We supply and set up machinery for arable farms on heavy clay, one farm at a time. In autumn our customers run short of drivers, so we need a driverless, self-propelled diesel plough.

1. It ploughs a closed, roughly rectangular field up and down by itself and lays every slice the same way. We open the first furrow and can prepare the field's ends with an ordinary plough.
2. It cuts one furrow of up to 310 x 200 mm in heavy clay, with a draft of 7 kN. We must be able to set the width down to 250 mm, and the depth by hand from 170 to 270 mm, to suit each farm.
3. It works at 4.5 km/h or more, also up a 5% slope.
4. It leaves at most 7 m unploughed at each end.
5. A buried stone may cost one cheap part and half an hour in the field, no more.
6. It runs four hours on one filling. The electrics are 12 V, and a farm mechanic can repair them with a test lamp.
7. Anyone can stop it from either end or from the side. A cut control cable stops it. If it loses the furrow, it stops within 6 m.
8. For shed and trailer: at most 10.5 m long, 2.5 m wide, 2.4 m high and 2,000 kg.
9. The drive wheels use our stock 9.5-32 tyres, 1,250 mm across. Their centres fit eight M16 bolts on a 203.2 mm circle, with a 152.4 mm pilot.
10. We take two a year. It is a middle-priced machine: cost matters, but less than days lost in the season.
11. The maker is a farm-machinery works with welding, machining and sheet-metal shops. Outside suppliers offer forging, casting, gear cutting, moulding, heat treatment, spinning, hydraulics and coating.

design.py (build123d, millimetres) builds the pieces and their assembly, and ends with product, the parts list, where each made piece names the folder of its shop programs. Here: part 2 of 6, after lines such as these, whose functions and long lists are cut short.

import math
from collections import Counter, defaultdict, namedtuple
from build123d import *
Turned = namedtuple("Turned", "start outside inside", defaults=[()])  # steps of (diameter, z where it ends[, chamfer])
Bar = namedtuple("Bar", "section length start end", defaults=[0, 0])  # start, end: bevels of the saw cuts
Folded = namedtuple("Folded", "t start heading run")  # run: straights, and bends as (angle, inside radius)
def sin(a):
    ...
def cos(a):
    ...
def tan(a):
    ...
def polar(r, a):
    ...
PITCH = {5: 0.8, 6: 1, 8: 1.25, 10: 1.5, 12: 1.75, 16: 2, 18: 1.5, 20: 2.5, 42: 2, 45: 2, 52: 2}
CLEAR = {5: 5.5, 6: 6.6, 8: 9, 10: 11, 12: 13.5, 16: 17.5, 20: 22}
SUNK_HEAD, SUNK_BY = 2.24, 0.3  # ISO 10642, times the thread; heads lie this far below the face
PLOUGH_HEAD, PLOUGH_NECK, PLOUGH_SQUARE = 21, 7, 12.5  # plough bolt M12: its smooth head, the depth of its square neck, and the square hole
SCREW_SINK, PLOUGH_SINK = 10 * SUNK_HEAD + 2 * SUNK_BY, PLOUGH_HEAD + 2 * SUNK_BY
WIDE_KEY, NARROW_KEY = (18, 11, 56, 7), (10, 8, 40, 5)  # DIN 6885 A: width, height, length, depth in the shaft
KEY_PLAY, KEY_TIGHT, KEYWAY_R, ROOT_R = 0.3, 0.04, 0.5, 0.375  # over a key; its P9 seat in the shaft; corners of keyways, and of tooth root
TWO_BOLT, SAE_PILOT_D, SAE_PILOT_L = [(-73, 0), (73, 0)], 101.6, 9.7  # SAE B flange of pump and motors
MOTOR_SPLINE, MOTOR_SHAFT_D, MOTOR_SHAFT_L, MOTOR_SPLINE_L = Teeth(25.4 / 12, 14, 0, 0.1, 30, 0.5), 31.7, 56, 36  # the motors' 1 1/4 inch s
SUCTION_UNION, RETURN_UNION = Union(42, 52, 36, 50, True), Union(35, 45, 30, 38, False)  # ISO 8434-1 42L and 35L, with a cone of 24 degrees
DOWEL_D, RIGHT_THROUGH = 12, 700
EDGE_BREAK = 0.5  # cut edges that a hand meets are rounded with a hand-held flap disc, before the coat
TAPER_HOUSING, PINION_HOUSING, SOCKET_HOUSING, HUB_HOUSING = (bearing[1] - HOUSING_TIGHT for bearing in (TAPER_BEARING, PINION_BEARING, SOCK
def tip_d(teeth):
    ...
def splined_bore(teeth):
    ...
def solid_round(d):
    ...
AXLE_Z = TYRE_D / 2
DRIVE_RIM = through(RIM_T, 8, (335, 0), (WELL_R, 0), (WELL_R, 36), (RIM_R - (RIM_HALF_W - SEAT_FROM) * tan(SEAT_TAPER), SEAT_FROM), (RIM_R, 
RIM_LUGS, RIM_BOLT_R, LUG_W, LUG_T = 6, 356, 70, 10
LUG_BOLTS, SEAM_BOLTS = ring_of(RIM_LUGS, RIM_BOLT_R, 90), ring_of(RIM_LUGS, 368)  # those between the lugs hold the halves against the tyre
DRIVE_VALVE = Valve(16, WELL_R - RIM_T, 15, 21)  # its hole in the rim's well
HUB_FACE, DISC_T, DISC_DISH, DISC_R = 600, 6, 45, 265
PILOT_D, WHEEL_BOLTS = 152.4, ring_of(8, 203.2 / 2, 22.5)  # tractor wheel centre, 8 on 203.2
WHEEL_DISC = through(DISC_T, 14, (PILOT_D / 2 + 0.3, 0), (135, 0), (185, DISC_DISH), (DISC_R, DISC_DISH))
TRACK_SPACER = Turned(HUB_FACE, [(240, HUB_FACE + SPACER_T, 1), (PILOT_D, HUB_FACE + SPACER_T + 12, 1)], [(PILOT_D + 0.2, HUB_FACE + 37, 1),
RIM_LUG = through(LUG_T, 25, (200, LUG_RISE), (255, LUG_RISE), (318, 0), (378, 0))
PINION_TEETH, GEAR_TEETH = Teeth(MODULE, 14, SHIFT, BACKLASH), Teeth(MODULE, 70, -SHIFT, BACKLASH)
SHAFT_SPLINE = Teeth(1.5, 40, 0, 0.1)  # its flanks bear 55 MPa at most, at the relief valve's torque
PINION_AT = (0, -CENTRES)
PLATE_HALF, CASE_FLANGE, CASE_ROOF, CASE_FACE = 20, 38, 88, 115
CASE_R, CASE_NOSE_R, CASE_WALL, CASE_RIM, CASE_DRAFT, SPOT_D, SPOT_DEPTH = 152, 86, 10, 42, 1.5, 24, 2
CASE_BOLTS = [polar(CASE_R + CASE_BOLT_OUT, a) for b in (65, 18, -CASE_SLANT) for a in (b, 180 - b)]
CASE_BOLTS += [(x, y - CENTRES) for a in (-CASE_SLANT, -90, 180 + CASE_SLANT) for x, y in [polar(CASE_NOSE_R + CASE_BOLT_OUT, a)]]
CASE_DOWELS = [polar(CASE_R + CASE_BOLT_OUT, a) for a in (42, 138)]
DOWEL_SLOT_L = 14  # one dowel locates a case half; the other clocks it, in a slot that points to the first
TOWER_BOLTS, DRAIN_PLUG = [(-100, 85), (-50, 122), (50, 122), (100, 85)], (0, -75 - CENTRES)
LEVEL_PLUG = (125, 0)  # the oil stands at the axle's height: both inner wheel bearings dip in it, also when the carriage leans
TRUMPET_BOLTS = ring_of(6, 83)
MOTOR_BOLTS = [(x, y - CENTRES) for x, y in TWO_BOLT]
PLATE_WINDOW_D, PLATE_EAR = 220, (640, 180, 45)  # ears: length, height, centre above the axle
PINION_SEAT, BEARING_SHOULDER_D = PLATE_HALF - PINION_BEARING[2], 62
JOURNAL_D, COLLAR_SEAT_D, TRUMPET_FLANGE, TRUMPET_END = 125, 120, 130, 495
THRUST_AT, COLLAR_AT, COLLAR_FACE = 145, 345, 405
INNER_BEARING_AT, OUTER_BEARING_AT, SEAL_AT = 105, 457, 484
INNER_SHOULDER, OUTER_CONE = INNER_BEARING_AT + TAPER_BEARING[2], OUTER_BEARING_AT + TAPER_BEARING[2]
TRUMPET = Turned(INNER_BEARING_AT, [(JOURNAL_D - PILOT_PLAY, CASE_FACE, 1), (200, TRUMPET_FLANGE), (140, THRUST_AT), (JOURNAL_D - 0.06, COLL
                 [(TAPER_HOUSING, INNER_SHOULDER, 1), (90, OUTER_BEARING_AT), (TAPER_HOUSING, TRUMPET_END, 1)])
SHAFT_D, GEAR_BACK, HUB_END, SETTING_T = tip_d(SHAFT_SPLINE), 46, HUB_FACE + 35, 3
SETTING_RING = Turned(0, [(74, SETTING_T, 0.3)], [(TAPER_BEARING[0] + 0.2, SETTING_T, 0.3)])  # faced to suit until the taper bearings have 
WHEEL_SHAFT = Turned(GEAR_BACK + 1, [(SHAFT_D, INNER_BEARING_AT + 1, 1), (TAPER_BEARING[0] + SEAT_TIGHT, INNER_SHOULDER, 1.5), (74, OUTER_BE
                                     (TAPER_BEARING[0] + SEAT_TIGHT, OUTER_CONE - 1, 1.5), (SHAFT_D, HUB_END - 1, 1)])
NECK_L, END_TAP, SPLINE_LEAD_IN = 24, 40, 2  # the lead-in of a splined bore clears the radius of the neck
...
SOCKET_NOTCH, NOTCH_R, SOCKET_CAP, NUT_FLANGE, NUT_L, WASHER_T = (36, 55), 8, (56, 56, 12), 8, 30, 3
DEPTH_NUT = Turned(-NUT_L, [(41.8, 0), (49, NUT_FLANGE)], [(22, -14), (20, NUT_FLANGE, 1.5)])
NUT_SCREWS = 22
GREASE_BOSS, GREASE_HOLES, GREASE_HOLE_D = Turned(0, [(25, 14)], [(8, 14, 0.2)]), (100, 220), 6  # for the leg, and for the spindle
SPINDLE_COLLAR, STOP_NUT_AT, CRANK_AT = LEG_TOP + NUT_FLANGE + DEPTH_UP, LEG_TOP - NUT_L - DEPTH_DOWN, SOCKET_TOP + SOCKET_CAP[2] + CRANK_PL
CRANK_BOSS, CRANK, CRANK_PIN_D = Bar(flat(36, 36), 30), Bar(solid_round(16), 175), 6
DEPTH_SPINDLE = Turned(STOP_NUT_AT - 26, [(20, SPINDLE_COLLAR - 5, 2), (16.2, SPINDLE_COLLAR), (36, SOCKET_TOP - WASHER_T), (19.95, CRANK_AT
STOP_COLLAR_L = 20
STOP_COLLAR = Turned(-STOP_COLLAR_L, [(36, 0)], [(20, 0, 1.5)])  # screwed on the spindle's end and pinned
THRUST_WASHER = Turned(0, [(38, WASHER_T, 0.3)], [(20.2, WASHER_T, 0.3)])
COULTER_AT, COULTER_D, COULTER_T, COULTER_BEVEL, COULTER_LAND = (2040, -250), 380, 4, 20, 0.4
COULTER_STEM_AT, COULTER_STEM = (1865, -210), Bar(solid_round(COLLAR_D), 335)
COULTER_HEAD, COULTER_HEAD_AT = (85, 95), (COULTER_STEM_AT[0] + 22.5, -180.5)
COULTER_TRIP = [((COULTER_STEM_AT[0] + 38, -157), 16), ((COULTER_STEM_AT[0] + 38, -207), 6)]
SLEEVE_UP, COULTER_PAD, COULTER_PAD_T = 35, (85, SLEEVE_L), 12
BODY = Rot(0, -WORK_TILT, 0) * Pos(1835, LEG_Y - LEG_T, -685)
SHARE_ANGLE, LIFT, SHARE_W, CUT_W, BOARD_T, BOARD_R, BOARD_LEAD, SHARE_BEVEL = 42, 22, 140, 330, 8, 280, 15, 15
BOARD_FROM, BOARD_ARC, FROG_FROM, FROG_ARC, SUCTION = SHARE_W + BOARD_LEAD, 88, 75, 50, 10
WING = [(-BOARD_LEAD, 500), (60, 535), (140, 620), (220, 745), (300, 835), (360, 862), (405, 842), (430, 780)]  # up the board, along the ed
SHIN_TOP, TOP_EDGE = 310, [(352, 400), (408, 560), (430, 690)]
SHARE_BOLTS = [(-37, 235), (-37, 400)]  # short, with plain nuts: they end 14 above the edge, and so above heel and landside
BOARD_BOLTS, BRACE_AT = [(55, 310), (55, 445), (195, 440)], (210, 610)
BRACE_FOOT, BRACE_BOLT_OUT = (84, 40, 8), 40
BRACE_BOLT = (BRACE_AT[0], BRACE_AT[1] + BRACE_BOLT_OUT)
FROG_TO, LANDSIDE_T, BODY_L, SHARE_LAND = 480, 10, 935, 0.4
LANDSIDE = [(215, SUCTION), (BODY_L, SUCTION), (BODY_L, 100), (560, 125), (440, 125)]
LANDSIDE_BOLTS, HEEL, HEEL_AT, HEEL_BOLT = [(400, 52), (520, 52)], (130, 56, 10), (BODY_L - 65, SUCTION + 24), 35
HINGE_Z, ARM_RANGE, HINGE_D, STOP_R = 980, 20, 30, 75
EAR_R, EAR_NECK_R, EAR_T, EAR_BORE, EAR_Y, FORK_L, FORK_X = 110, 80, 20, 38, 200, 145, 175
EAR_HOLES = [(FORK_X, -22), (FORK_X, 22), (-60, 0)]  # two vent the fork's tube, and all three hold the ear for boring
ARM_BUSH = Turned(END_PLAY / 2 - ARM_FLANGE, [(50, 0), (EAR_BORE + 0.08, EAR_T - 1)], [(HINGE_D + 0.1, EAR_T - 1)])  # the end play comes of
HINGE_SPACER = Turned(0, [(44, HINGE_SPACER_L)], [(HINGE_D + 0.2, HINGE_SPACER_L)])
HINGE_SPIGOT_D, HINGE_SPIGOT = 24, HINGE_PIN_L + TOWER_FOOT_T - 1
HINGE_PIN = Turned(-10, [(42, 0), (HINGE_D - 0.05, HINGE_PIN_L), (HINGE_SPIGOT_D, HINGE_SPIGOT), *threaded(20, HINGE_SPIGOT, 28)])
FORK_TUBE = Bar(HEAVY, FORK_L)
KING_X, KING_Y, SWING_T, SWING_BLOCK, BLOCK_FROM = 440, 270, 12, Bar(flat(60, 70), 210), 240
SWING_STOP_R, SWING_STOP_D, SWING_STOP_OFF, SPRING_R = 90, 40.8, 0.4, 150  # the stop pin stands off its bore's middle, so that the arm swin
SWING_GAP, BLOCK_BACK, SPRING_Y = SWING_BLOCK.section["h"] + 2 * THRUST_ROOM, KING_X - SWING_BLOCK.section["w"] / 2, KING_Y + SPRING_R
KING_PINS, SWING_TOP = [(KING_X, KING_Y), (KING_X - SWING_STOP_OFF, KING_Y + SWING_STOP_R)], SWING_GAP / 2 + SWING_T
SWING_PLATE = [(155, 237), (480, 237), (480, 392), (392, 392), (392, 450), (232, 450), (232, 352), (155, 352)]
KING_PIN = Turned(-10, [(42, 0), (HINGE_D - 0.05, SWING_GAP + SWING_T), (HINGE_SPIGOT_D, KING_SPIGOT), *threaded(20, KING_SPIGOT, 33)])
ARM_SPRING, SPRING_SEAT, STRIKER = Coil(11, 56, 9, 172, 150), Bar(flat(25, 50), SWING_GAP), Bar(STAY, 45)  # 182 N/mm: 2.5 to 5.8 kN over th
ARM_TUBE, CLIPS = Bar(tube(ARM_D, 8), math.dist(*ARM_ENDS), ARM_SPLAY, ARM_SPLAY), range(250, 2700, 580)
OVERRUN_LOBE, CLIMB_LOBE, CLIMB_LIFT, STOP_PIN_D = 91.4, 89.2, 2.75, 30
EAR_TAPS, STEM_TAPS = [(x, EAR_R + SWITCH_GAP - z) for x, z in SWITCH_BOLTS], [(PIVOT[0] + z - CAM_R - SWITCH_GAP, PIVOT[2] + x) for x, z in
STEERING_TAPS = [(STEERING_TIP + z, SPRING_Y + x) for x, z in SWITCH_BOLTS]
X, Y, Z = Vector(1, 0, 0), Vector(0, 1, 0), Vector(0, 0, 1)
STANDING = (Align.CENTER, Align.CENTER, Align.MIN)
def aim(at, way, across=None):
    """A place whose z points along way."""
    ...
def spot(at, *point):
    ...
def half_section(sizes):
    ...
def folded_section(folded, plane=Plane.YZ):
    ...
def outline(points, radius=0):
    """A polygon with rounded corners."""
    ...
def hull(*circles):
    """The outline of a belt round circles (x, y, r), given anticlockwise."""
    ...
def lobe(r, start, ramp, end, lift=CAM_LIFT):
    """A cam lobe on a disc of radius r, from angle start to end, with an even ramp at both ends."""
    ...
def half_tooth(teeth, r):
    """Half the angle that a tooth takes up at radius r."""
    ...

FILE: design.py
def tooth_gap(teeth):
    """The gap between two teeth, of which one stands on +x."""
    module, count = teeth[:2]
    base, root, tip = module * count / 2 * cos(teeth.angle), tip_d(teeth) / 2 - 2.25 * module, tip_d(teeth) / 2 + 0.2 * module
    low = base if base > root + module / 2 else root
    radii = [low + (tip - low) * (k / 5) ** 1.5 for k in range(6)]
    flanks = [[Vector(polar(r, a + side * half_tooth(teeth, r))) for r in [root, *radii]] for a, side in ((0, 1), (360 / count, -1))]
    edges = [Edge.make_spline(flank[1:]) for flank in flanks] + [Edge.make_line(*flank[:2]) for flank in flanks if root < low]
    edges += [Edge.make_three_point_arc(flanks[0][end], polar(r, 180 / count), flanks[1][end]) for end, r in ((0, root), (-1, tip))]
    face = Face(Wire.combine(edges)[0])
    return face.fillet_2d(ROOT_R * module, [v for v in face.vertices() if math.hypot(v.X, v.Y) < root + 0.01])


def cut_teeth(teeth, start, end):
    gap = Solid.extrude(Pos(0, 0, start) * tooth_gap(teeth), Z * (end - start))
    add([Rot(0, 0, k * 360 / teeth.count) * gap for k in range(teeth.count)], mode=Mode.SUBTRACT, clean=False)


def spline_corners(teeth, radii):
    """The corners of a spline's outline, with its flanks through these radii."""
    tooth = [(r, -half_tooth(teeth, r)) for r in radii] + [(r, half_tooth(teeth, r)) for r in radii[::-1]]
    return [polar(r, a + k * 360 / teeth.count) for k in range(teeth.count) for r, a in tooth]


def broach_corners(teeth):
    """The outline of the broach for a splined bore; the backlash comes off the shaft."""
    return spline_corners(teeth._replace(backlash=0), [splined_bore(teeth) / 2 - 0.05, teeth.module * teeth.count / 2, tip_d(teeth) / 2 + teeth.module / 5])


def broached(teeth, start, end):
    extrude(Pos(0, 0, start) * outline(broach_corners(teeth)), end - start, dir=Z, mode=Mode.SUBTRACT)


def splined(teeth, d, start, end):
    """The splined end of a bought unit's shaft."""
    corners = spline_corners(teeth, [splined_bore(teeth) / 2 - 0.3, teeth.module * teeth.count / 2, d / 2])
    extrude(Pos(0, 0, start) * outline(corners), end - start, dir=Z)


def cut_neck(neck):
    revolve(Plane.XZ * oblong(20, neck.end - neck.start, neck.radius, (neck.d / 2 + 10, (neck.start + neck.end) / 2)), Axis.Z, mode=Mode.SUBTRACT)


def holes(d, spots, mode=Mode.SUBTRACT):
    """Round holes in the sketch at hand."""
    with Locations(*spots):
        Circle(d / 2, mode=mode)


def drilled(d, spots):
    """Through holes along z in the part at hand."""
    with Locations(*spots):
        Hole(d / 2, RIGHT_THROUGH)


def rod(a, b, d, mode=Mode.ADD):
    with Locations(aim(a, Vector(b) - Vector(a))):
        Cylinder(d / 2, math.dist(tuple(a), tuple(b)), align=STANDING, mode=mode)


def block(xs, ys, zs, radius=0, about=Axis.Z, mode=Mode.ADD):
    box = Solid.make_box(xs[1] - xs[0], ys[1] - ys[0], zs[1] - zs[0], Plane((xs[0], ys[0], zs[0])))
    add(box.fillet(radius, box.edges().filter_by(about)) if radius else box, mode=mode)


def countersunk(at, d, head, depth):
    """A hole with a 90 degree countersink that goes in along -z of at."""
    section = outline([(0, 2), (0, -depth), (d / 2, -depth), (d / 2, (d - head) / 2), (head / 2 + 2, 2)])
    add(at * Solid.revolve(Plane.XZ * section, 360, Axis.Z), mode=Mode.SUBTRACT)


def plough_hole(at, depth):
    """A square hole with a shallow countersink, for a plough bolt that goes in along -z of at."""
    countersunk(at, PLOUGH_SQUARE - 1, PLOUGH_SINK, depth)
    add(at * Solid.make_box(PLOUGH_SQUARE, PLOUGH_SQUARE, depth, Plane((-PLOUGH_SQUARE / 2, -PLOUGH_SQUARE / 2, -depth))), mode=Mode.SUBTRACT)


def blind_tapped(at, d, depth):
    """A tapped hole that goes in along -z of at, drilled three pitches deeper."""
    core, floor = (d - PITCH[d]) / 2, -depth - 3 * PITCH[d]
    section = outline([(0, 0), (0, floor - core / tan(59)), (core, floor), (core, -depth), (d / 2, -depth), (d / 2, 0)])
    add(at * Solid.revolve(Plane.XZ * section, 360, Axis.Z), mode=Mode.SUBTRACT)


def tapped(table):
    """The tapped holes of a bought unit: (mouth, way in, thread, depth)."""
    add([Solid.make_cylinder(d / 2, depth, Plane(mouth, z_dir=way)) for mouth, way, d, depth in table], mode=Mode.SUBTRACT)


def key_seat(key, d, z, angle=0):
    """A keyway in a shaft, on its +x side turned by angle."""
    width, (_, height, length, depth) = key[0] - KEY_TIGHT, key
    floor = Rot(0, 0, angle) * aim((d / 2 - depth, 0, z), X, Z)
    add(floor * Solid.extrude(hull((width / 2 - length / 2, 0, width / 2), (length / 2 - width / 2, 0, width / 2)), Z * height), mode=Mode.SUBTRACT)


def keyway_top(key, d):
    return d / 2 + key[1] - key[3] + KEY_PLAY


def keyway(key, d, sizes, both=False):
    """A broached keyway through a turned piece, on its +x side or on both."""
    top = keyway_top(key, d)
    block((-top if both else 0, top), (-key[0] / 2, key[0] / 2), (sizes.start, sizes.outside[-1][1]), KEYWAY_R * both, mode=Mode.SUBTRACT)


def break_edges(sheet, t, radius):
    """Rounds the rims of both sides of the sheet at hand. With no radius it stays as it was cut."""
    if radius:
        sides = [face for face in sheet.faces() if face.area > 0.65 * t * sum(edge.length for edge in face.edges())]  # the cut faces are narrower
        uses = Counter(edge for face in sides for edge in face.edges())
        fillet([edge for edge, count in uses.items() if count == 1], radius)


def turned(sizes):
    with BuildPart() as piece:
        revolve(half_section(sizes), Axis.Z)
    return piece.part


def sawn(bar, cross=()):
    """A length of stock along z. cross: holes (diameter, z) along y."""
    s, over = bar.section, 60 if bar.start or bar.end else 0
    with BuildPart() as piece:
        with BuildSketch(Plane.XY.offset(-over)):
            for wall, mode in [(0, Mode.ADD)] + [(s.get("wall"), Mode.SUBTRACT)] * ("wall" in s):
                if "d" in s:
                    Circle(s["d"] / 2 - wall, mode=mode)
                elif "r" in s:
                    RectangleRounded(s["w"] - 2 * wall, s["h"] - 2 * wall, s["r"] - wall, mode=mode)
                else:
                    Rectangle(s["w"], s["h"])
        extrude(amount=bar.length + 2 * over)
        if over:
            split(bisect_by=Plane((0, 0, 0), z_dir=(0, -tan(bar.start), 1)), keep=Keep.TOP)
            split(bisect_by=Plane((0, 0, bar.length), z_dir=(0, -tan(bar.end), 1)), keep=Keep.BOTTOM)
        for d, z in cross:
            with Locations(aim((0, 0, z), Y)):
                Hole(d / 2)
    return piece.part


def plate(face, t, *hole_sets):
    """A flat plate about z = 0, with holes (diameter, spots)."""
    with BuildPart() as piece:
        extrude(face, t / 2, both=True)
        for d, spots in hole_sets:
            drilled(d, spots)
    return piece.part


def oblong(length, width, radius=3, at=(0, 0)):
    return outline([(at[0] + a * length / 2, at[1] + b * width / 2) for a, b in ((-1, -1), (1, -1), (1, 1), (-1, 1))], radius)


def bent(points, d, radius, wall=0):
    """Rod or tube bent through points."""
    with BuildPart() as piece:
        with BuildLine() as path:
            FilletPolyline(*points, radius=radius)
        with BuildSketch(Plane(points[0], z_dir=Vector(points[1]) - Vector(points[0]))):
            Circle(d / 2)
            if wall:
                Circle(d / 2 - wall, mode=Mode.SUBTRACT)
        sweep(path=path.wire())
    return piece.part


def valve_place(valve):
    """On the rim's inside, with z toward the axle and x away from the wheel's middle."""
    return Rot(0, 0, valve.angle) * aim((valve.r, 0, valve.z), -X, Z)


def spun(section, *hole_sets, valve=None):
    with BuildPart() as piece:
        revolve(folded_section(section, Plane.XZ), Axis.Z)
        for d, spots in hole_sets:
            drilled(d, spots)
        if valve:
            rod(*(spot(valve_place(valve), 0, 0, z) for z in (2, -section.t - 1)), valve.d, Mode.SUBTRACT)
    return piece.part


def folded_sheet(section, xs, *hole_sets):
    """A sheet of one section along x, with upright holes (diameter, spots)."""
    with BuildPart() as piece:
        extrude(folded_section(section, Plane.YZ.offset(xs[0])), xs[1] - xs[0], dir=X)
        for d, spots in hole_sets:
            with Locations(*[(x, y, section.start[1]) for x, y in spots]):
                Hole(d / 2)
    return piece.part


def other_hand(piece):
    return mirror(piece, Plane.YZ)


def stay(ends, butts=False, hangs=False):
    """A flat bar between two points (x, z); if it butts, its far end is cut upright; if it hangs, its near end is cut level."""
    (x0, z0), (x1, z1) = ends
    return Bar(STAY, math.dist(*ends), math.degrees(math.atan((x0 - x1) / (z1 - z0))) * hangs, math.degrees(math.atan((z1 - z0) / (x1 - x0))) * butts)


# ================================================================ drive wheels
def make_drive_rim():
    # half of a rim; two are bolted back to back
    return spun(DRIVE_RIM, (CLEAR[16], LUG_BOLTS), (CLEAR[12], SEAM_BOLTS), valve=DRIVE_VALVE)


def make_wheel_disc(edge_break=EDGE_BREAK):
    with BuildPart() as piece:
        add(spun(WHEEL_DISC, (CLEAR[16], WHEEL_BOLTS)))
        if edge_break:
            fillet(piece.edges().filter_by(GeomType.CIRCLE).group_by(SortBy.RADIUS)[-1], edge_break)  # its rim
    return piece.part


def make_rim_lug():
    return folded_sheet(RIM_LUG, (-LUG_W / 2, LUG_W / 2), (CLEAR[16], [(0, RIM_BOLT_R)]))


def make_track_spacer():
    with BuildPart() as piece:
        revolve(half_section(TRACK_SPACER), Axis.Z)
        drilled(CLEAR[16], WHEEL_BOLTS)
    return piece.part


# ================================================================ final drives
def case_outline(grow, z=0):
    return Pos(0, 0, z) * hull((0, 0, CASE_R + grow), (*PINION_AT, CASE_NOSE_R + grow))


def case_casting(stock=0):
    """The gear case half as cast, with stock on its joint and its outer face."""
    with BuildPart() as case:
        for grow, z, bottom, top, mode in ((CASE_RIM, PLATE_HALF, PLATE_HALF - stock, CASE_FLANGE, Mode.ADD), (CASE_WALL, CASE_FLANGE, CASE_FLANGE, CASE_FACE + stock, Mode.ADD),
                                           (0, PLATE_HALF, PLATE_HALF - stock, CASE_ROOF, Mode.SUBTRACT)):
            extrude(case_outline(grow + (z - bottom) * tan(CASE_DRAFT), bottom), top - bottom, dir=Z, taper=CASE_DRAFT, mode=mode)
        corners = [e for z in (CASE_FLANGE, CASE_ROOF) for e in case.edges().filter_by_position(Axis.Z, z, z)]
        fillet([e for e in corners if e.distance_to(case_outline(CASE_RIM, CASE_FLANGE).outer_wire()) > 3], 4)
    return case.part


def make_gear_case():
    with BuildPart() as case:
        add(case_casting())
        drilled(JOURNAL_D, [(0, 0)])
        drilled(SOCKET_HOUSING, [PINION_AT])
        drilled(12, TRUMPET_BOLTS + MOTOR_BOLTS)
        rod((*PINION_AT, MOTOR_SPIGOT), (*PINION_AT, CASE_FACE), MOTOR_SEAT_D, Mode.SUBTRACT)
        drilled(16, TOWER_BOLTS + [LEVEL_PLUG])
        drilled(10, [DRAIN_PLUG])
        drilled(CLEAR[12], CASE_BOLTS)
        drilled(DOWEL_D, CASE_DOWELS[:1])
        with BuildSketch(), Locations(CASE_DOWELS[1]):
            SlotOverall(DOWEL_SLOT_L, DOWEL_D)
        extrude(amount=CASE_FACE, mode=Mode.SUBTRACT)
        for x, y in CASE_BOLTS:
            rod((x, y, CASE_FLANGE - SPOT_DEPTH), (x, y, CASE_FACE), SPOT_D, Mode.SUBTRACT)
    return case.part


def centre_outline():
    with BuildSketch() as sketch:
        add(case_outline(CASE_RIM))
        add(oblong(*PLATE_EAR[:2], 12, (0, PLATE_EAR[2])))
        holes(PLATE_WINDOW_D, [(0, 0)])
    return sketch.face()


FOOT_TAPS, FOOT_PINS = ([(s * FOOT_X + x, RAIL_Z - AXLE_Z + z) for s in (-1, 1) for x, z in spots] for spots in (FOOT_BOLTS, FOOT_DOWELS))


def make_centre_plate():
    with BuildPart() as piece:
        extrude(centre_outline(), PLATE_HALF, both=True)
        drilled(BEARING_SHOULDER_D, [PINION_AT])
        for s in (-1, 1):
            rod((*PINION_AT, s * PINION_SEAT), (*PINION_AT, s * PLATE_HALF), PINION_HOUSING, Mode.SUBTRACT)
        drilled(12, CASE_BOLTS)
        drilled(DOWEL_D, CASE_DOWELS)
        drilled(16, FOOT_TAPS)
        drilled(FOOT_DOWEL_D, FOOT_PINS)
    return piece.part


def make_trumpet():
    with BuildPart() as piece:
        revolve(half_section(TRUMPET), Axis.Z)
        drilled(CLEAR[12], TRUMPET_BOLTS)
        for angle in (0, 180):
            key_seat(WIDE_KEY, COLLAR_SEAT_D, COLLAR_KEY_AT, angle)
    return piece.part


def make_wheel_shaft():
    with BuildPart() as piece:
        revolve(half_section(WHEEL_SHAFT), Axis.Z)
        blind_tapped(aim((0, 0, WHEEL_SHAFT.start), -Z), 20, END_TAP)
        blind_tapped(aim((0, 0, HUB_END - 1), Z), 20, END_TAP)
        for neck in SHAFT_NECKS:
            cut_neck(neck)
        for start, end in SHAFT_SPLINES:
            cut_teeth(SHAFT_SPLINE, start, end)
    return piece.part


def make_final_gear():
    with BuildPart() as piece:
        revolve(half_section(FINAL_GEAR), Axis.Z)
        broached(SHAFT_SPLINE, GEAR_BACK, INNER_BEARING_AT)
        cut_teeth(GEAR_TEETH, GEAR_FROM, GEAR_TO)
    return piece.part


def make_pinion():
    with BuildPart() as piece:
        revolve(half_section(PINION), Axis.Z)
        r, drill, point = splined_bore(MOTOR_SPLINE) / 2, SOCKET_DRILL / 2, SOCKET_FLOOR - 2
        socket = [(0, point - drill / tan(59)), (drill, point), (drill, SOCKET_FLOOR), (r, SOCKET_FLOOR), (r, PINION_END - 1), (r + 1, PINION_END), (0, PINION_END)]
        revolve(Plane.XZ * outline(socket), Axis.Z, mode=Mode.SUBTRACT)
        broached(MOTOR_SPLINE, *PINION_SPLINE)
        cut_teeth(PINION_TEETH, GEAR_FROM - 2, CASE_ROOF)
    return piece.part


def make_motor_adapter():
    with BuildPart() as piece:
        revolve(half_section(MOTOR_ADAPTER), Axis.Z)
        block((-100, 100), (-ADAPTER_HALF, ADAPTER_HALF), (MOTOR_SPIGOT, MOTOR_FACE), mode=Mode.INTERSECT)
        drilled(CLEAR[12], TWO_BOLT)
    return piece.part


def make_setting_ring():
    return turned(SETTING_RING)


def make_end_plate():
    return turned(END_PLATE)


def make_wheel_hub():
    with BuildPart() as piece:
        revolve(half_section(WHEEL_HUB), Axis.Z)
        broached(SHAFT_SPLINE, OUTER_CONE, HUB_END)
        drilled(CLEAR[16], WHEEL_BOLTS)
        for x, y in DRUM_SCREWS:
            countersunk(Pos(x, y, HUB_FACE), CLEAR[10], SCREW_SINK, HUB_FACE - HUB_BACK)
    return piece.part


def make_hub_cap():
    return turned(HUB_CAP)


def make_brake_drum():
    with BuildPart() as piece:
        revolve(half_section(BRAKE_DRUM), Axis.Z)
        drilled(16, WHEEL_BOLTS)
        drilled(10, DRUM_SCREWS)
    return piece.part


def make_axle_collar():
    with BuildPart() as piece:
        revolve(half_section(AXLE_COLLAR), Axis.Z)
        keyway(WIDE_KEY, COLLAR_SEAT_D, AXLE_COLLAR, both=True)
        for x, y in COLLAR_BOLTS:
            blind_tapped(Pos(x, y, COLLAR_FACE), 12, COLLAR_TAP)
        rod((0, 0, COLLAR_KEY_AT), (0, 110, COLLAR_KEY_AT), 12, Mode.SUBTRACT)  # set screw
    return piece.part


HINGE_PINS = [(0, HINGE_Z - AXLE_Z), (0, HINGE_Z - AXLE_Z - STOP_R)]


def make_inner_tower():
    with BuildSketch() as sketch:
        add(hull((*TOWER_BOLTS[0], 24), (*TOWER_BOLTS[-1], 24), (*HINGE_PINS[0], 38)))
        holes(TRUMPET.outside[1][0] + 4, [(0, 0)])
    return plate(sketch.face(), TOWER_FOOT_T, (CLEAR[16], TOWER_BOLTS), (HINGE_SPIGOT_D + 0.3, HINGE_PINS))


def make_outer_tower():
    return plate(hull((0, 0, 105), (*HINGE_PINS[0], 42)), TOWER_T, (COLLAR_SEAT_D + 0.6, [(0, 0)]), (CLEAR[12], COLLAR_BOLTS), (HINGE_D + 0.3, HINGE_PINS))


def make_guard_stay():
    return plate(hull((0, 0, 105), (0, 500, 45)), TOWER_T, (COLLAR_SEAT_D + 0.6, [(0, 0)]), (CLEAR[12], COLLAR_BOLTS))


def make_guard_sheet(edge_break=EDGE_BREAK):
    with BuildPart() as piece:
        with BuildSketch():
            Circle(GUARD_R)
            split(bisect_by=Plane((0, GUARD_UNDER - GUARD_Z, 0), z_dir=Y), keep=Keep.TOP)
            fillet(vertices().group_by(Axis.Y)[0], 25)
        extrude(amount=GUARD_T / 2, both=True)
        break_edges(piece, GUARD_T, edge_break)
    return piece.part


def make_guard_lip(edge_break=EDGE_BREAK):
    with BuildPart() as piece:
        add(folded_sheet(GUARD_LIP, (0, GUARD_LIP_W)))
        break_edges(piece, GUARD_T, edge_break)
    return piece.part


# ================================================================ small wheels
def make_small_hub():
    with BuildPart() as piece:
        revolve(half_section(SMALL_HUB), Axis.Z)
        drilled(8, HUB_BOLTS)
        drilled(NUT_ROOM_D, DEPTH_RIM_BOLTS)
    return piece.part


def make_hub_spacer():
    return turned(HUB_SPACER)


def make_axle_washer():
    return turned(AXLE_WASHER)


def make_guide_rim():
    return spun(small_rim(GUIDE_WHEEL), (CLEAR[8], HUB_BOLTS + GUIDE_RIM_BOLTS), valve=small_valve(GUIDE_WHEEL))


def make_depth_rim():
    return spun(small_rim(DEPTH_WHEEL), (CLEAR[8], HUB_BOLTS), (CLEAR[6], DEPTH_RIM_BOLTS), valve=small_valve(DEPTH_WHEEL))


def make_stub_axle():
    return turned(STUB_AXLE)


def make_guide_axle():
    return turned(GUIDE_AXLE)


def make_coulter_axle():
    return turned(COULTER_AXLE)


def make_clamp_sleeve():
    with BuildPart() as piece:
        revolve(half_section(CLAMP_SLEEVE), Axis.Z)
        for z in SLEEVE_BOLTS:
            rod((0, 0, z), (0, SLEEVE_D, z), 12, Mode.SUBTRACT)
    return piece.part


# ================================================================ frames
def make_rail():
    return sawn(RAIL)


def make_rail_foot():
    return plate(oblong(*FOOT_SIZE, 10), FOOT_T, (CLEAR[16], FOOT_BOLTS), (FOOT_DOWEL_D, FOOT_DOWELS))


def make_support_socket():
    return sawn(SUPPORT_SOCKET)


def make_support_stem():
    return sawn(SUPPORT_STEM, [(SHANK_D, AXLE_UP)])


def make_socket_lug():
    return plate(oblong(*ROD_LUG[:2], at=(ROD_LUG[0] / 2, 0)), ROD_LUG[2], (CLEAR[16], [(ROD_OUT - MEDIUM["w"] / 2, 0)]))


def make_stem_lug():
    return plate(oblong(*ROD_LUG[:2], at=(ROD_LUG[0] / 2, 0)), ROD_LUG[2], (16, [(ROD_OUT - LIGHT["w"] / 2, 0)]))

def make_side_rail():
    return sawn(SIDE_RAIL)


def make_outrigger():
    return sawn(OUTRIGGER)


def under(unit):
    """The two bolts that hold a unit on the deck or the shelf."""
    return [(unit[0] + s * UNIT_BOLT, unit[1]) for s in (-1, 1)]


def downflow():
    """The opening between oil tank and sump; its edge is welded from inside the tank."""
    extrude(Pos(*DOWNFLOW_AT, FRAME_TOP) * oblong(*DOWNFLOW, 20), DECK_T + OIL_T, dir=Z, mode=Mode.SUBTRACT)


def make_deck(edge_break=EDGE_BREAK):
    with BuildPart() as piece:
        add(folded_sheet(DECK, (DECK_FROM, SIDE_TO), (CLEAR[8], CASING_BOLTS + DOOR_BOLTS + under(RELAY_AT) + under(FILTER_AT))))
        break_edges(piece, DECK_T, edge_break)
        downflow()
    return piece.part


def make_casing(edge_break=EDGE_BREAK):
    """Its section lies along the furrow's direction: x runs to the near side."""
    with BuildPart() as piece:
        add(folded_sheet(CASING, (-CASING_Y[1], -CASING_Y[0]), (CLEAR[8], [(-y, x) for x, y in CASING_BOLTS])))
        block((-DOOR_Y, -CASING_Y[0]), (CASING_X[1] - 10, CASING_X[1] + CASING_FOOT), (DECK_TOP, DOOR_TOP), mode=Mode.SUBTRACT)
        break_edges(piece, CASING_T, edge_break)
    return piece.part


def make_casing_door(edge_break=EDGE_BREAK):
    with BuildPart() as piece:
        add(folded_sheet(CASING_DOOR, (1 - DOOR_Y, -CASING_Y[0]), (CLEAR[8], [(-y, x) for x, y in DOOR_BOLTS])))
        break_edges(piece, CASING_T, edge_break)
    return piece.part


def inner_wall(xs, zs, radius, round_top):
    """An end wall that stands inside a folded trough or arch."""
    face = outline([(xs[0], zs[0]), (xs[1], zs[0]), (xs[1], zs[1]), (xs[0], zs[1])])
    return face.fillet_2d(radius, face.vertices().group_by(Axis.Y)[-1 if round_top else 0])


def make_casing_front():
    return plate(inner_wall((CASING_X[0] + CASING_T, CASING_X[1] - CASING_T), (DECK_TOP + 1, CASING_TOP - CASING_T), 4, True), CASING_T)


def make_oil_trough(edge_break=EDGE_BREAK):
    with BuildPart() as piece:
        add(folded_sheet(OIL_TROUGH, OIL_X))
        break_edges(piece, OIL_T, edge_break)
        downflow()
        for z in GLASS_HOLES:
            rod((GLASS_X, OIL_Y[0], z), (GLASS_X, OIL_Y[0] + OIL_T, z), GLASS_HOLE_D, Mode.SUBTRACT)
    return piece.part


def oil_tank_wall():
    return inner_wall((OIL_Y[0] + OIL_T, OIL_Y[1] - OIL_T), (DECK_TOP + OIL_T, OIL_TOP - OIL_T), 5, False)


def union_hole(union):
    return union.thread + 3.3


def make_oil_tank_end():
    return plate(oil_tank_wall(), OIL_T)


def make_return_end():
    return plate(oil_tank_wall(), OIL_T, (union_hole(RETURN_UNION), [OIL_PORT]))


def make_baffle():
    xs, zs = (BAFFLE_X, OIL_X[1] - WALL_IN - OIL_T / 2), (DECK_TOP + OIL_T, BAFFLE_TOP)
    return plate(inner_wall(xs, zs, 10, True), OIL_T)


def make_sump(edge_break=EDGE_BREAK):
    """Its section lies along the furrow's direction: x runs to the near side."""
    with BuildPart() as piece:
        add(folded_sheet(SUMP, (-SUMP_Y[1], -SUMP_Y[0])))
        extrude(Pos(-SUMP_MIDDLE, HATCH_X, SUMP_FLOOR) * oblong(*HATCH[::-1], 20), OIL_T, dir=Z, mode=Mode.SUBTRACT)
        break_edges(piece, OIL_T, edge_break)
        rod((-SUMP_MIDDLE, SUMP_X[0], SUCTION_Z), (-SUMP_MIDDLE, SUMP_X[0] + OIL_T, SUCTION_Z), union_hole(SUCTION_UNION), Mode.SUBTRACT)
    return piece.part


def make_sump_side():
    return plate(inner_wall((SUMP_X[0] + OIL_T, SUMP_X[1] - OIL_T), (SUMP_FLOOR + OIL_T, FRAME_TOP), 5, False), OIL_T)


def hatch_outline(opening):
    with BuildSketch() as sketch:
        RectangleRounded(HATCH[0] + 2 * HATCH_RIM, HATCH[1] + 2 * HATCH_RIM, HATCH_RIM)
        if opening:
            RectangleRounded(*HATCH, 20, mode=Mode.SUBTRACT)
    return sketch.face()


def make_hatch_ring():
    return plate(hatch_outline(True), HATCH_RING_T, (8, HATCH_BOLTS))


def make_hatch_cover(edge_break=EDGE_BREAK):
    with BuildPart() as piece:
        extrude(hatch_outline(False), HATCH_COVER_T / 2, both=True)
        break_edges(piece, HATCH_COVER_T, edge_break)
        drilled(CLEAR[8], HATCH_BOLTS)
        drilled(16, [(0, 0)])
    return piece.part


def make_oil_tank_lid(edge_break=EDGE_BREAK):
    with BuildPart() as piece:
        extrude(oblong(OIL_X[1] - OIL_X[0], OIL_Y[1] - OIL_Y[0], 2, (sum(OIL_X) / 2, sum(OIL_Y) / 2)), OIL_T / 2, both=True)
        break_edges(piece, OIL_T, edge_break)
        drilled(NECK_D, [OIL_FILLER])
    return piece.part


def make_tank_neck():
    return turned(TANK_NECK)


def make_fuel_nipple():
    return turned(FUEL_NIPPLE)


SHELF_BOLTS = [p for unit in PILOT_FEET + [STOP_AT, WAND_AT, HORN_AT, REDUCER_AT] for p in under(unit)]


def make_valve_panel(edge_break=EDGE_BREAK):
    with BuildPart() as piece:
        extrude(folded_section(VALVE_PANEL, Plane.YZ.offset(PANEL_X[0])), SHELF_TO - PANEL_X[0], dir=X)
        block((PANEL_X[1], SHELF_TO + 20), (PANEL_Y - 20, PANEL_Y + 20), (OIL_TOP, SHELF_TOP), 6, mode=Mode.SUBTRACT)
        block((PANEL_X[1], SHELF_TO), (PANEL_Y, 0), (OIL_TOP, SHELF_TOP - 50), mode=Mode.SUBTRACT)
        break_edges(piece, PANEL_T, edge_break)
        for x, y in SHELF_BOLTS:
            rod((x, y, SHELF_TOP), (x, y, SHELF_TOP - PANEL_T), CLEAR[8], Mode.SUBTRACT)
        with BuildSketch(Plane.XZ.offset(-PANEL_Y)):
            holes(CLEAR[10], BANK_BOLTS, Mode.ADD)
            holes(28, [(x, BANK_Z) for x in BANK_PORTS_X], Mode.ADD)
        extrude(amount=-PANEL_T, mode=Mode.SUBTRACT)
    return piece.part


def make_standpipe():
    with BuildPart() as piece:
        revolve(half_section(STANDPIPE), Axis.Z)
        with BuildSketch():
            RegularPolygon(PIPE_FLATS / 2, 6, major_radius=False)
        extrude(amount=2 * PIPE_L, both=True, mode=Mode.INTERSECT)
    return piece.part


def make_gantry_post():
    return sawn(GANTRY_POST)


def make_gantry_arm():
    return sawn(GANTRY_ARM)


def make_stay_post():
    return sawn(STAY_POST)


def make_valve_post():
    with BuildPart() as piece:
        add(sawn(VALVE_POST))
        with Locations(*[aim((0, 0, LEVER_Z - DECK_TOP + s * VALVE_BOLT), X) for s in (-1, 1)]):
            Hole(CLEAR[8] / 2)
    return piece.part


def make_mast():
    return sawn(MAST)


def make_strut():
    return sawn(STRUT)


LONG_STAY, SHORT_STAY, STAND_BRACE = stay(LONG_STAY_ENDS), stay(SHORT_STAY_ENDS, butts=True), stay(STAND_BRACE_ENDS, hangs=True)


def make_long_stay():
    return sawn(LONG_STAY)


def make_short_stay():
    return sawn(SHORT_STAY)


def make_stand_brace():
    return sawn(STAND_BRACE)


def make_stand_leg():
    return sawn(STAND_LEG, [(CLEAR[10], z) for z in STAND_LEG_HOLES])


def make_stand_tie():
    return sawn(STAND_TIE)


STAND_PIN_Z = STAND_TOP - STAND_LEG.length + STAND_PIN_UP
STAND_HOLES = [STAND_PIN_Z - STAND_CLEAR - SOLE[2] + up for up in STAND_STEPS]


def make_stand_foot():
    return sawn(STAND_FOOT, [(CLEAR[10], z) for z in STAND_HOLES])


def make_stand_sole():
    return plate(oblong(*SOLE[:2], 10), SOLE[2])


def make_step_rail():
    return bent(STEP_RAIL, STEP_D, STEP_R)


def make_hand_lever():
    return sawn(HAND_LEVER)


def make_lever_grip():
    return turned(LEVER_GRIP)


def make_engine_bearer():
    return sawn(BEARER, [(CLEAR[16], y - BEARER_Y) for y in ENGINE_BOLTS_Y])


def make_battery_tray(edge_break=EDGE_BREAK):
    with BuildPart() as piece:
        add(folded_sheet(BATTERY_TRAY, (-STRAP_BOLT - 20, BATTERY_AT[1] - LEFT_WAND[1] + 25)))
        break_edges(piece, TRAY_T, edge_break)
        drilled(CLEAR[8], [(s * STRAP_BOLT, 0) for s in (-1, 1)])
        drilled(CLEAR[8], [(-y + BATTERY_AT[1], x - BATTERY_AT[0]) for x, y in under(LEFT_WAND) + under(FUSE_AT)])
    return piece.part


def make_battery_strap():
    return folded_sheet(STRAP, (-STRAP_W / 2, STRAP_W / 2), (CLEAR[8], [(0, s * STRAP_BOLT) for s in (-1, 1)]))


# ================================================================ engine fittings, fuel tank and bonnet
def make_pump_adapter():
    with BuildPart() as piece:
        revolve(half_section(PUMP_ADAPTER), Axis.Z)
        drilled(CLEAR[12], ADAPTER_BOLTS)
        for x, y in TWO_BOLT:
            blind_tapped(Pos(x, y, ADAPTER_L), 12, PUMP_TAP)
    return piece.part


def make_exhaust_pipe():
    return sawn(EXHAUST, [(SILENCER_HOLE_D, z) for z in SILENCER_HOLES])


def make_silencer():
    return sawn(SILENCER)


def make_silencer_end():
    return plate(Face(Wire.make_circle(SILENCER.section["d"] / 2 - 1)), SILENCER_END_T, (EXHAUST.section["d"] + 0.4, [(0, 0)]))


def exhaust_flange():
    return hull((-EXHAUST_BOLT, 0, 17), (0, -4, 38), (EXHAUST_BOLT, 0, 17), (0, 4, 38))


def make_exhaust_flange():
    return plate(exhaust_flange(), EXHAUST_FLANGE_T, (38, [(0, 0)]), (CLEAR[10], [(s * EXHAUST_BOLT, 0) for s in (-1, 1)]))


def make_tank_shell(edge_break=EDGE_BREAK):
    with BuildPart() as piece:
        extrude(folded_section(TANK_SHELL), TANK_L, dir=-X)
        break_edges(piece, SHEET_T, edge_break)
        rod((FUEL_FILLER_X, 0, TANK_H - 10), (FUEL_FILLER_X, 0, TANK_H), NECK_D, Mode.SUBTRACT)
    return piece.part


def tank_arch(bottom):
    return inner_wall((SHEET_T - TANK_HALF, TANK_HALF - SHEET_T), (bottom, TANK_H - SHEET_T), TANK_R, True)


def make_tank_end():
    return plate(tank_arch(2 * SHEET_T), SHEET_T)


def make_tank_floor():
    face = oblong(TANK_L - TANK_IN + 4, 2 * (TANK_HALF - SHEET_T), 1, (-(TANK_L + TANK_IN) / 2 + 2, 0))
    return plate(face, SHEET_T, (12, [FUEL_OUTLET]))


def make_dash():
    return plate(tank_arch(0), SHEET_T, (GROMMET_D, INSTRUMENTS), (LAMP_GROMMET_D, LAMPS + KNOBS))


def make_dash_sill():
    return sawn(DASH_SILL)


def on_hood(x, z):
    return spot(HOOD, x, 0, z).X, spot(HOOD, x, 0, z).Z


def make_tank_stand():
    corners = [(-292, 1100), (-178, 1100), (-150, 1250), on_hood(-180, -20), on_hood(-180, 70), on_hood(-300, 70), on_hood(-345, 184), on_hood(-405, 184), (-292, 1330)]
    return plate(outline(corners, 8), STAND_T, (CLEAR[12], STAND_BOLTS), (8, [on_hood(*BONNET_BOLTS[1])]))


def window(y):
    """The opening for the cooling air, in the plane at y. Its top edge lies in the arch, and stands square to the sheet."""
    (x0, x1), (sill, top), r = WINDOW_X, WINDOW_Z, BONNET.run[1][1] + SHEET_T
    spring_y, spring_z = BONNET_HALF - r, BONNET_H - r
    top = spring_z + (abs(y) - spring_y) * math.tan(math.asin((top - spring_z) / r))
    lean = (top - sill) * tan(WINDOW_SLANT)
    return Plane.XZ.offset(-y) * outline([(x0, sill), (x1, sill), (x1 - lean, top), (x0 - lean, top)], WINDOW_R)


def make_bonnet(edge_break=EDGE_BREAK):
    with BuildPart() as piece:
        extrude(folded_section(BONNET, Plane.YZ.offset(BONNET_X[0])), BONNET_X[1] - BONNET_X[0], dir=X)
        with BuildSketch(Plane.XZ):
            add(oblong(1000, 2 * BONNET_HEM, 40, (BONNET_X[0] + BONNET_LEG + 500, 0)))
            holes(CLEAR[8], BONNET_BOLTS, Mode.ADD)
        extrude(amount=BONNET_HALF + 1, both=True, mode=Mode.SUBTRACT)
        for s in (-1, 1):
            loft([window(s * (BONNET_HALF + out)) for out in (5, -20)], ruled=True, mode=Mode.SUBTRACT)
        break_edges(piece, SHEET_T, edge_break)
    return piece.part


def make_bonnet_bead():
    return sawn(BEAD)


def make_cowl(edge_break=EDGE_BREAK):
    with BuildPart() as piece:
        with BuildSketch():
            add(inner_wall((SHEET_T - BONNET_HALF, BONNET_HALF - SHEET_T), (0, BONNET_H - SHEET_T), BONNET.run[1][1], True))
            with Locations((0, 205)), GridLocations(0, 44, 1, 8):
                SlotOverall(220, 18, mode=Mode.SUBTRACT)  # grille
        extrude(amount=SHEET_T / 2, both=True)
        break_edges(piece, SHEET_T, edge_break)
    return piece.part


# ================================================================ tipping beam and depth wheels
def make_beam():
    return sawn(BEAM)


def make_outer_beam():
    with BuildPart() as piece:
        add(sawn(OUTER_BEAM))
        with Locations(*[aim((0, 0, x - OUTER_START), X) for x, _ in TRIP_BOLTS]):
            Hole(SHANK_D / 2)
    return piece.part


def make_trip_cheek():
    root, tip = (high / 2 for high in TRIP_CHEEK_H)
    face = outline([(OUTER_FROM - z * tan(WORK_TILT), z) for z in (root, -root)] + [(SHEAR_X + TRIP_END, z) for z in (-tip, tip)])
    return plate(face.fillet_2d(25, face.vertices().group_by(Axis.X)[-1]), TRIP_CHEEK_T, *[(d + 0.5, [(x, 0)]) for x, d in TRIP_BOLTS])


def make_pivot_sleeve():
    return turned(PIVOT_SLEEVE)


def make_shear_sleeve():
    return turned(SHEAR_SLEEVE)


def make_beam_cap():
    return plate(oblong(BEAM_W - 6, BEAM_H - 6, 9), BEAM_CAP_T)


def make_beam_flange():
    with BuildPart() as piece:
        with BuildSketch():
            Circle(FLANGE_D / 2)
            for a in range(0, 360, 90):
                SlotArc(Edge.make_circle(FLANGE_BOLT_R, start_angle=a - FLANGE_SLOT, end_angle=a + FLANGE_SLOT), CLEAR[16], mode=Mode.SUBTRACT)
        extrude(amount=FLANGE_T / 2, both=True)
    return piece.part


def make_beam_hub():
    with BuildPart() as piece:
        revolve(half_section(BEAM_HUB), Axis.Z)
        rod((0, 0, GREASE_AT), (0, -BEAM_HUB_D, GREASE_AT), 8, Mode.SUBTRACT)
    return piece.part


def make_beam_bush():
    return turned(BEAM_BUSH)


def make_beam_cheek():
    return plate(hull((-CHEEK_L, 0, 32), (0, -1, CHEEK_R - 1), (CHEEK_L, 0, 32), (0, 1, CHEEK_R - 1)), CHEEK_T, (BEAM_HUB_D + 0.4, [(0, 0)]))


def make_tilt_lug():
    with BuildPart() as piece:
        with BuildSketch():
            with BuildLine():
                Polyline((-28, 0), (-28, -LUG_UP), (28, -LUG_UP), (28, 0))
                RadiusArc((-28, 0), (28, 0), 28)
            make_face()
            holes(PIN_D, [(0, 0)])
        extrude(amount=TILT_LUG_T / 2, both=True)
    return piece.part


def make_clevis_pin():
    return turned(CLEVIS_PIN)


def make_leg_lug():
    x0, x1, bottom = LEG_LUG
    return plate(inner_wall((x0, x1), (bottom, -BEAM_H / 2), 25, False), LEG_LUG_T, (20.5, LEG_BOLTS))


def make_depth_socket():
    with BuildPart() as piece:
        add(sawn(DEPTH_SOCKET))
        block((-SOCKET_NOTCH[0] / 2, SOCKET_NOTCH[0] / 2), (-40, 40), (-20, SOCKET_NOTCH[1]), NOTCH_R, Axis.Y, Mode.SUBTRACT)  # in both walls: it serves either end
        for z in GREASE_HOLES:
            rod((0, 0, z - SOCKET_FROM), (-40, 0, z - SOCKET_FROM), GREASE_HOLE_D, Mode.SUBTRACT)
    return piece.part


def make_grease_boss():
    return turned(GREASE_BOSS)


def make_socket_cap():
    return plate(oblong(*SOCKET_CAP[:2], 6), SOCKET_CAP[2], (20, [(0, 0)]))


def make_depth_leg():
    with BuildPart() as piece:
        add(sawn(DEPTH_LEG, [(SHANK_D, AXLE_UP)]))
        for s in (-1, 1):
            countersunk(aim((s * 25, 0, DEPTH_LEG.length - NUT_SCREWS), X * s), CLEAR[5], 5 * SUNK_HEAD, 5)
    return piece.part


def make_depth_nut():
    with BuildPart() as piece:
        revolve(half_section(DEPTH_NUT), Axis.Z)
        with Locations(aim((0, 0, -NUT_SCREWS), X)):
            Hole(5 / 2)
    return piece.part


SPINDLE_PINS = STOP_NUT_AT - STOP_COLLAR_L / 2, CRANK_AT + CRANK_BOSS.length / 2


def make_depth_spindle():
    with BuildPart() as piece:
        revolve(half_section(DEPTH_SPINDLE), Axis.Z)
        with Locations(*[aim((0, 0, z), Y) for z in SPINDLE_PINS]):
            Hole(CRANK_PIN_D / 2)
    return piece.part


def make_stop_collar():
    with BuildPart() as piece:
        revolve(half_section(STOP_COLLAR), Axis.Z)
        with Locations(aim((0, 0, -STOP_COLLAR_L / 2), Y)):
            Hole(CRANK_PIN_D / 2)
    return piece.part


def make_thrust_washer():
    return turned(THRUST_WASHER)


def make_crank_boss():
    with BuildPart() as piece:
        add(sawn(CRANK_BOSS, [(CRANK_PIN_D, CRANK_BOSS.length / 2)]))
        Hole(20 / 2)
    return piece.part


def make_crank():
    return sawn(CRANK)


def make_coulter_disc():
    with BuildPart() as piece:
        with BuildSketch(Plane.XZ):
            r, bore = COULTER_D / 2, HUB_D / 2 + 0.3
            Polygon((bore, 0), (r - COULTER_BEVEL, 0), (r, (COULTER_T - COULTER_LAND) / 2), (r, (COULTER_T + COULTER_LAND) / 2), (r - COULTER_BEVEL, COULTER_T), (bore, COULTER_T))
        revolve(axis=Axis.Z)
        drilled(CLEAR[8], HUB_BOLTS)
    return piece.part


def make_coulter_pad():
    return plate(oblong(*COULTER_PAD, 6, (COULTER_STEM_AT[0] + 20 - COULTER_PAD[0] / 2, SLEEVE_UP)), COULTER_PAD_T)


def make_coulter_stem():
    return sawn(COULTER_STEM)


def make_coulter_head():
    return plate(oblong(*COULTER_HEAD, 10, COULTER_HEAD_AT), COULTER_ARM_T, *[(d + 0.5, [at]) for at, d in COULTER_TRIP])


def make_coulter_arm():
    face = hull((*COULTER_AT, 32), *[(*at, r) for (at, _), r in zip(COULTER_TRIP, (25, 20))])
    return plate(face, COULTER_ARM_T, (SHANK_D, [COULTER_AT]), *[(d + 0.5, [at]) for at, d in COULTER_TRIP])


# ================================================================ plough bodies
EDGE = aim((0, 0, 0), Z, (cos(SHARE_ANGLE), sin(SHARE_ANGLE), 0))  # x along the cutting edge, -y up the board


def board_section(up, back=0):
    """Rearward reach, height and steepness of the working face at a distance up from the start of its curve; back: behind the face."""
    steep = LIFT + math.degrees(max(up, 0) / BOARD_R)
    along = BOARD_FROM + min(up, 0)
    reach = along * cos(LIFT) + BOARD_R * (sin(steep) - sin(LIFT)) + back * sin(steep)
    height = along * sin(LIFT) + BOARD_R * (cos(LIFT) - cos(steep)) - back * cos(steep)
    return reach, height, steep


def on_board(up, along, back=0):
    """A place on the working face, with z out of it."""
    reach, height, steep = board_section(up, back)
    return EDGE * aim((along, -reach, height), (0, sin(steep), cos(steep)), X)


def at_wall(up, y=0, back=0):
    """How far along the edge the board crosses the upright plane at y."""
    return (y + board_section(up, back)[0] * cos(SHARE_ANGLE)) / sin(SHARE_ANGLE)


def board_fold(start, arc, back):
    reach, height, _ = board_section(start, back)
    return Folded(BOARD_T, (-reach, height), 180 - LIFT, [-start, (-arc, BOARD_R + back)])


MOULDBOARD, FROG = board_fold(-BOARD_LEAD, BOARD_ARC + 6, 0), board_fold(FROG_FROM - BOARD_FROM, FROG_ARC, BOARD_T)


def board_cutter(curves, back):
    """The wall that a laser leaves along curves of (up, along), square to the rolled sheet."""
    return [Face.make_surface_from_curves(*(Edge.make_spline([on_board(*p, depth).position for p in curve]) for depth in (back - 3, back + BOARD_T + 3)))
            for curve in curves]


def rolled_blank(section, length):
    return EDGE * Solid.extrude(folded_section(section), X * length)


def trimmed(blank, walls, inside):
    for wall in walls:
        blank = min(blank.split(wall, Keep.ALL), key=lambda part: part.distance_to(inside))
    return blank


def make_right_share():
    with BuildPart() as piece:
        with BuildSketch():
            Polygon((0, 0), (at_wall(-BOARD_LEAD), -SHARE_W), (WING[0][1], -SHARE_W), (CUT_W / sin(SHARE_ANGLE), 0))
        extrude(amount=BOARD_T, dir=-Z)
        split(bisect_by=Plane((0, 0, -SHARE_LAND), z_dir=(0, -sin(SHARE_BEVEL), cos(SHARE_BEVEL))), keep=Keep.TOP)
        for up, along in SHARE_BOLTS:
            plough_hole(Pos(along, -BOARD_FROM - up), BOARD_T)
    return piece.part


def make_left_share():
    return other_hand(make_right_share())


def mouldboard_blank():
    shin = [(up, at_wall(up)) for up in (-25, -BOARD_LEAD, *range(0, SHIN_TOP + 60, 30), 470)]
    rim = Edge.make_spline([Vector(p) for p in [(-25, WING[0][1] - 2), *WING, *TOP_EDGE[::-1], (SHIN_TOP, at_wall(SHIN_TOP)), (SHIN_TOP - 14, at_wall(SHIN_TOP) - 18)]])
    rim = [tuple(rim @ (k / 60))[:2] for k in range(61)]
    return trimmed(rolled_blank(MOULDBOARD, 900), board_cutter([rim, shin], 0), on_board(*BOARD_BOLTS[0]).position)


def make_right_mouldboard(edge_break=EDGE_BREAK):
    with BuildPart() as piece:
        add(mouldboard_blank())
        break_edges(piece, BOARD_T, edge_break)
        for place in BOARD_BOLTS + [BRACE_BOLT]:
            plough_hole(on_board(*place), BOARD_T + 1)
    return piece.part


def make_left_mouldboard(edge_break=EDGE_BREAK):
    return other_hand(make_right_mouldboard(edge_break))


def frog_blank():
    against_leg = [(up, at_wall(up, LANDSIDE_T + LEG_T, 2 * BOARD_T)) for up in range(-100, 281, 20)]
    return trimmed(rolled_blank(FROG, FROG_TO), board_cutter([against_leg], BOARD_T), on_board(*BOARD_BOLTS[1]).position)


def make_right_frog():
    with BuildPart() as piece:
        add(frog_blank())
        for place in SHARE_BOLTS + BOARD_BOLTS:
            rod(on_board(*place).position, on_board(*place, 3 * BOARD_T).position, CLEAR[12], Mode.SUBTRACT)
    return piece.part


def make_left_frog():
    return other_hand(make_right_frog())


def on_leg(x, z):
    """A point of the beam, seen from the share's point."""
    point = spot(BODY.inverse(), x, 0, z)
    return point.X, point.Z

def make_plough_leg():
    breast = [on_board(up, at_wall(up, LANDSIDE_T + LEG_T, BOARD_T + 2), BOARD_T + 2).position for up in (-80, 0, 100, 200, 260, 330)]
    toe, knee, *curve = [(p.X, p.Z) for p in breast]
    head = [on_leg(LEG_LUG[0] + 5, -118), on_leg(LEG_LUG[0] + 5, -56), on_leg(LEG_LUG[1] - 5, -56)]
    with BuildPart() as piece:
        with BuildSketch():
            with BuildLine():
                Line(toe, knee)
                ThreePointArc(knee, *curve[:2])
                ThreePointArc(*curve[1:])
                FilletPolyline(curve[-1], (curve[-1][0], head[0][1] - 22), *head, (head[2][0] - 8, SUCTION), (toe[0], SUCTION), radius=[15, 15, 15, LEG_HEEL_R, 15])
                Line((toe[0], SUCTION), toe)
            make_face()
            holes(CLEAR[12], LANDSIDE_BOLTS)
            holes(20.5, [on_leg(x, z) for x, z in LEG_BOLTS])
        extrude(amount=LEG_T / 2, both=True)
    return piece.part


HEEL_BOLTS = [(HEEL_AT[0] + s * HEEL_BOLT, HEEL_AT[1]) for s in (-1, 1)]


def make_right_landside(edge_break=EDGE_BREAK):
    with BuildPart() as piece:
        extrude(outline(LANDSIDE, 3), LANDSIDE_T / 2, both=True)
        break_edges(piece, LANDSIDE_T, edge_break)
        drilled(CLEAR[12], HEEL_BOLTS)
        for x, z in LANDSIDE_BOLTS:
            plough_hole(Pos(x, z, LANDSIDE_T / 2), LANDSIDE_T)
    return piece.part


def make_left_landside(edge_break=EDGE_BREAK):
    return other_hand(make_right_landside(edge_break))


def make_heel():
    with BuildPart() as piece:
        extrude(oblong(*HEEL[:2], 6), HEEL[2] / 2, both=True)
        for s in (-1, 1):
            plough_hole(Pos(s * HEEL_BOLT, 0, HEEL[2] / 2), HEEL[2])
    return piece.part


BRACE_FROM = on_board(*BRACE_AT, BOARD_T + BRACE_FOOT[2]).position
BRACE_WAY = -on_board(*BRACE_AT).z_axis.direction
BRACE = Bar(solid_round(25), (LANDSIDE_T - BRACE_FROM.Y) / BRACE_WAY.Y, 0, math.degrees(math.acos(-BRACE_WAY.Y)))


def make_board_brace():
    return sawn(BRACE)


def make_brace_foot():
    return plate(oblong(*BRACE_FOOT[:2], 8, (BRACE_BOLT_OUT / 2, 0)), BRACE_FOOT[2], (CLEAR[12], [(BRACE_BOLT_OUT, 0)]))


# ================================================================ guide arms and feelers
def ear(*more):
    """A fork's ear: the stop pin runs in its slot."""
    with BuildPart() as piece:
        with BuildSketch():
            Circle(EAR_R)
            add(hull((0, 0, EAR_NECK_R), (FORK_X + 25, -25, 28), (FORK_X + 25, 25, 28)))
            for face in more:
                add(face)
            holes(EAR_BORE, [(0, 0)])
            holes(CLEAR[6], EAR_HOLES)
            SlotArc(Edge.make_circle(STOP_R, start_angle=-90 - ARM_RANGE, end_angle=-90 + ARM_RANGE), HINGE_D + 0.4, mode=Mode.SUBTRACT)
        extrude(amount=EAR_T / 2, both=True)
    return piece.part


def make_arm_ear():
    return ear()


def make_cam_ear():
    """It works the overrun switch on the other arm. In work both pairs of wheels run in furrows, and the arms hang 0.8 degrees low together.
    The high lobe gives the second step when the leading pair sinks 140 mm; the low one gives the first step when it has climbed 130."""
    return ear(lobe(EAR_R, OVERRUN_LOBE, 4, 145), lobe(EAR_R, 44, 2.2, CLIMB_LOBE, CLIMB_LIFT))


def make_switch_ear():
    with BuildPart() as piece:
        add(ear(oblong(60, 220, 10, (0, 110))))
        drilled(5, EAR_TAPS)
    return piece.part


def make_arm_bush():
    return turned(ARM_BUSH)


def make_hinge_pin():
    return turned(HINGE_PIN)


def make_hinge_spacer():
    return turned(HINGE_SPACER)


def make_fork_tube():
    return sawn(FORK_TUBE)


def make_upper_swing_plate():
    return plate(outline(SWING_PLATE, 8), SWING_T, (HINGE_D + 0.3, KING_PINS), (5, STEERING_TAPS))


def make_lower_swing_plate():
    return plate(outline(SWING_PLATE, 8), SWING_T, (HINGE_SPIGOT_D + 0.3, KING_PINS))


BLOCK_BORES = [(d, y - BLOCK_FROM) for d, (_, y) in zip((EAR_BORE, SWING_STOP_D), KING_PINS)]  # for the bushes, and round the stop pin
SPIGOT_TAP = 32


def make_swing_block():
    with BuildPart() as piece:
        add(sawn(SWING_BLOCK, BLOCK_BORES))
        blind_tapped(aim((BLOCK_BACK - KING_X, 0, SPRING_Y - BLOCK_FROM), -X), 20, SPIGOT_TAP)
    return piece.part


def make_king_pin():
    return turned(KING_PIN)


def make_spring_seat():
    with BuildPart() as piece:
        add(sawn(SPRING_SEAT))
        with Locations(aim((0, 0, SWING_GAP / 2), X)):
            Hole(20 / 2)
    return piece.part


def make_arm_spring():
    wire, outer, *_, length = ARM_SPRING
    return turned(Turned(0, [(outer, length, 0)], [(outer - 2 * wire, length, 0)]))


def make_striker():
    return sawn(STRIKER)


def make_arm_tube():
    return sawn(ARM_TUBE)
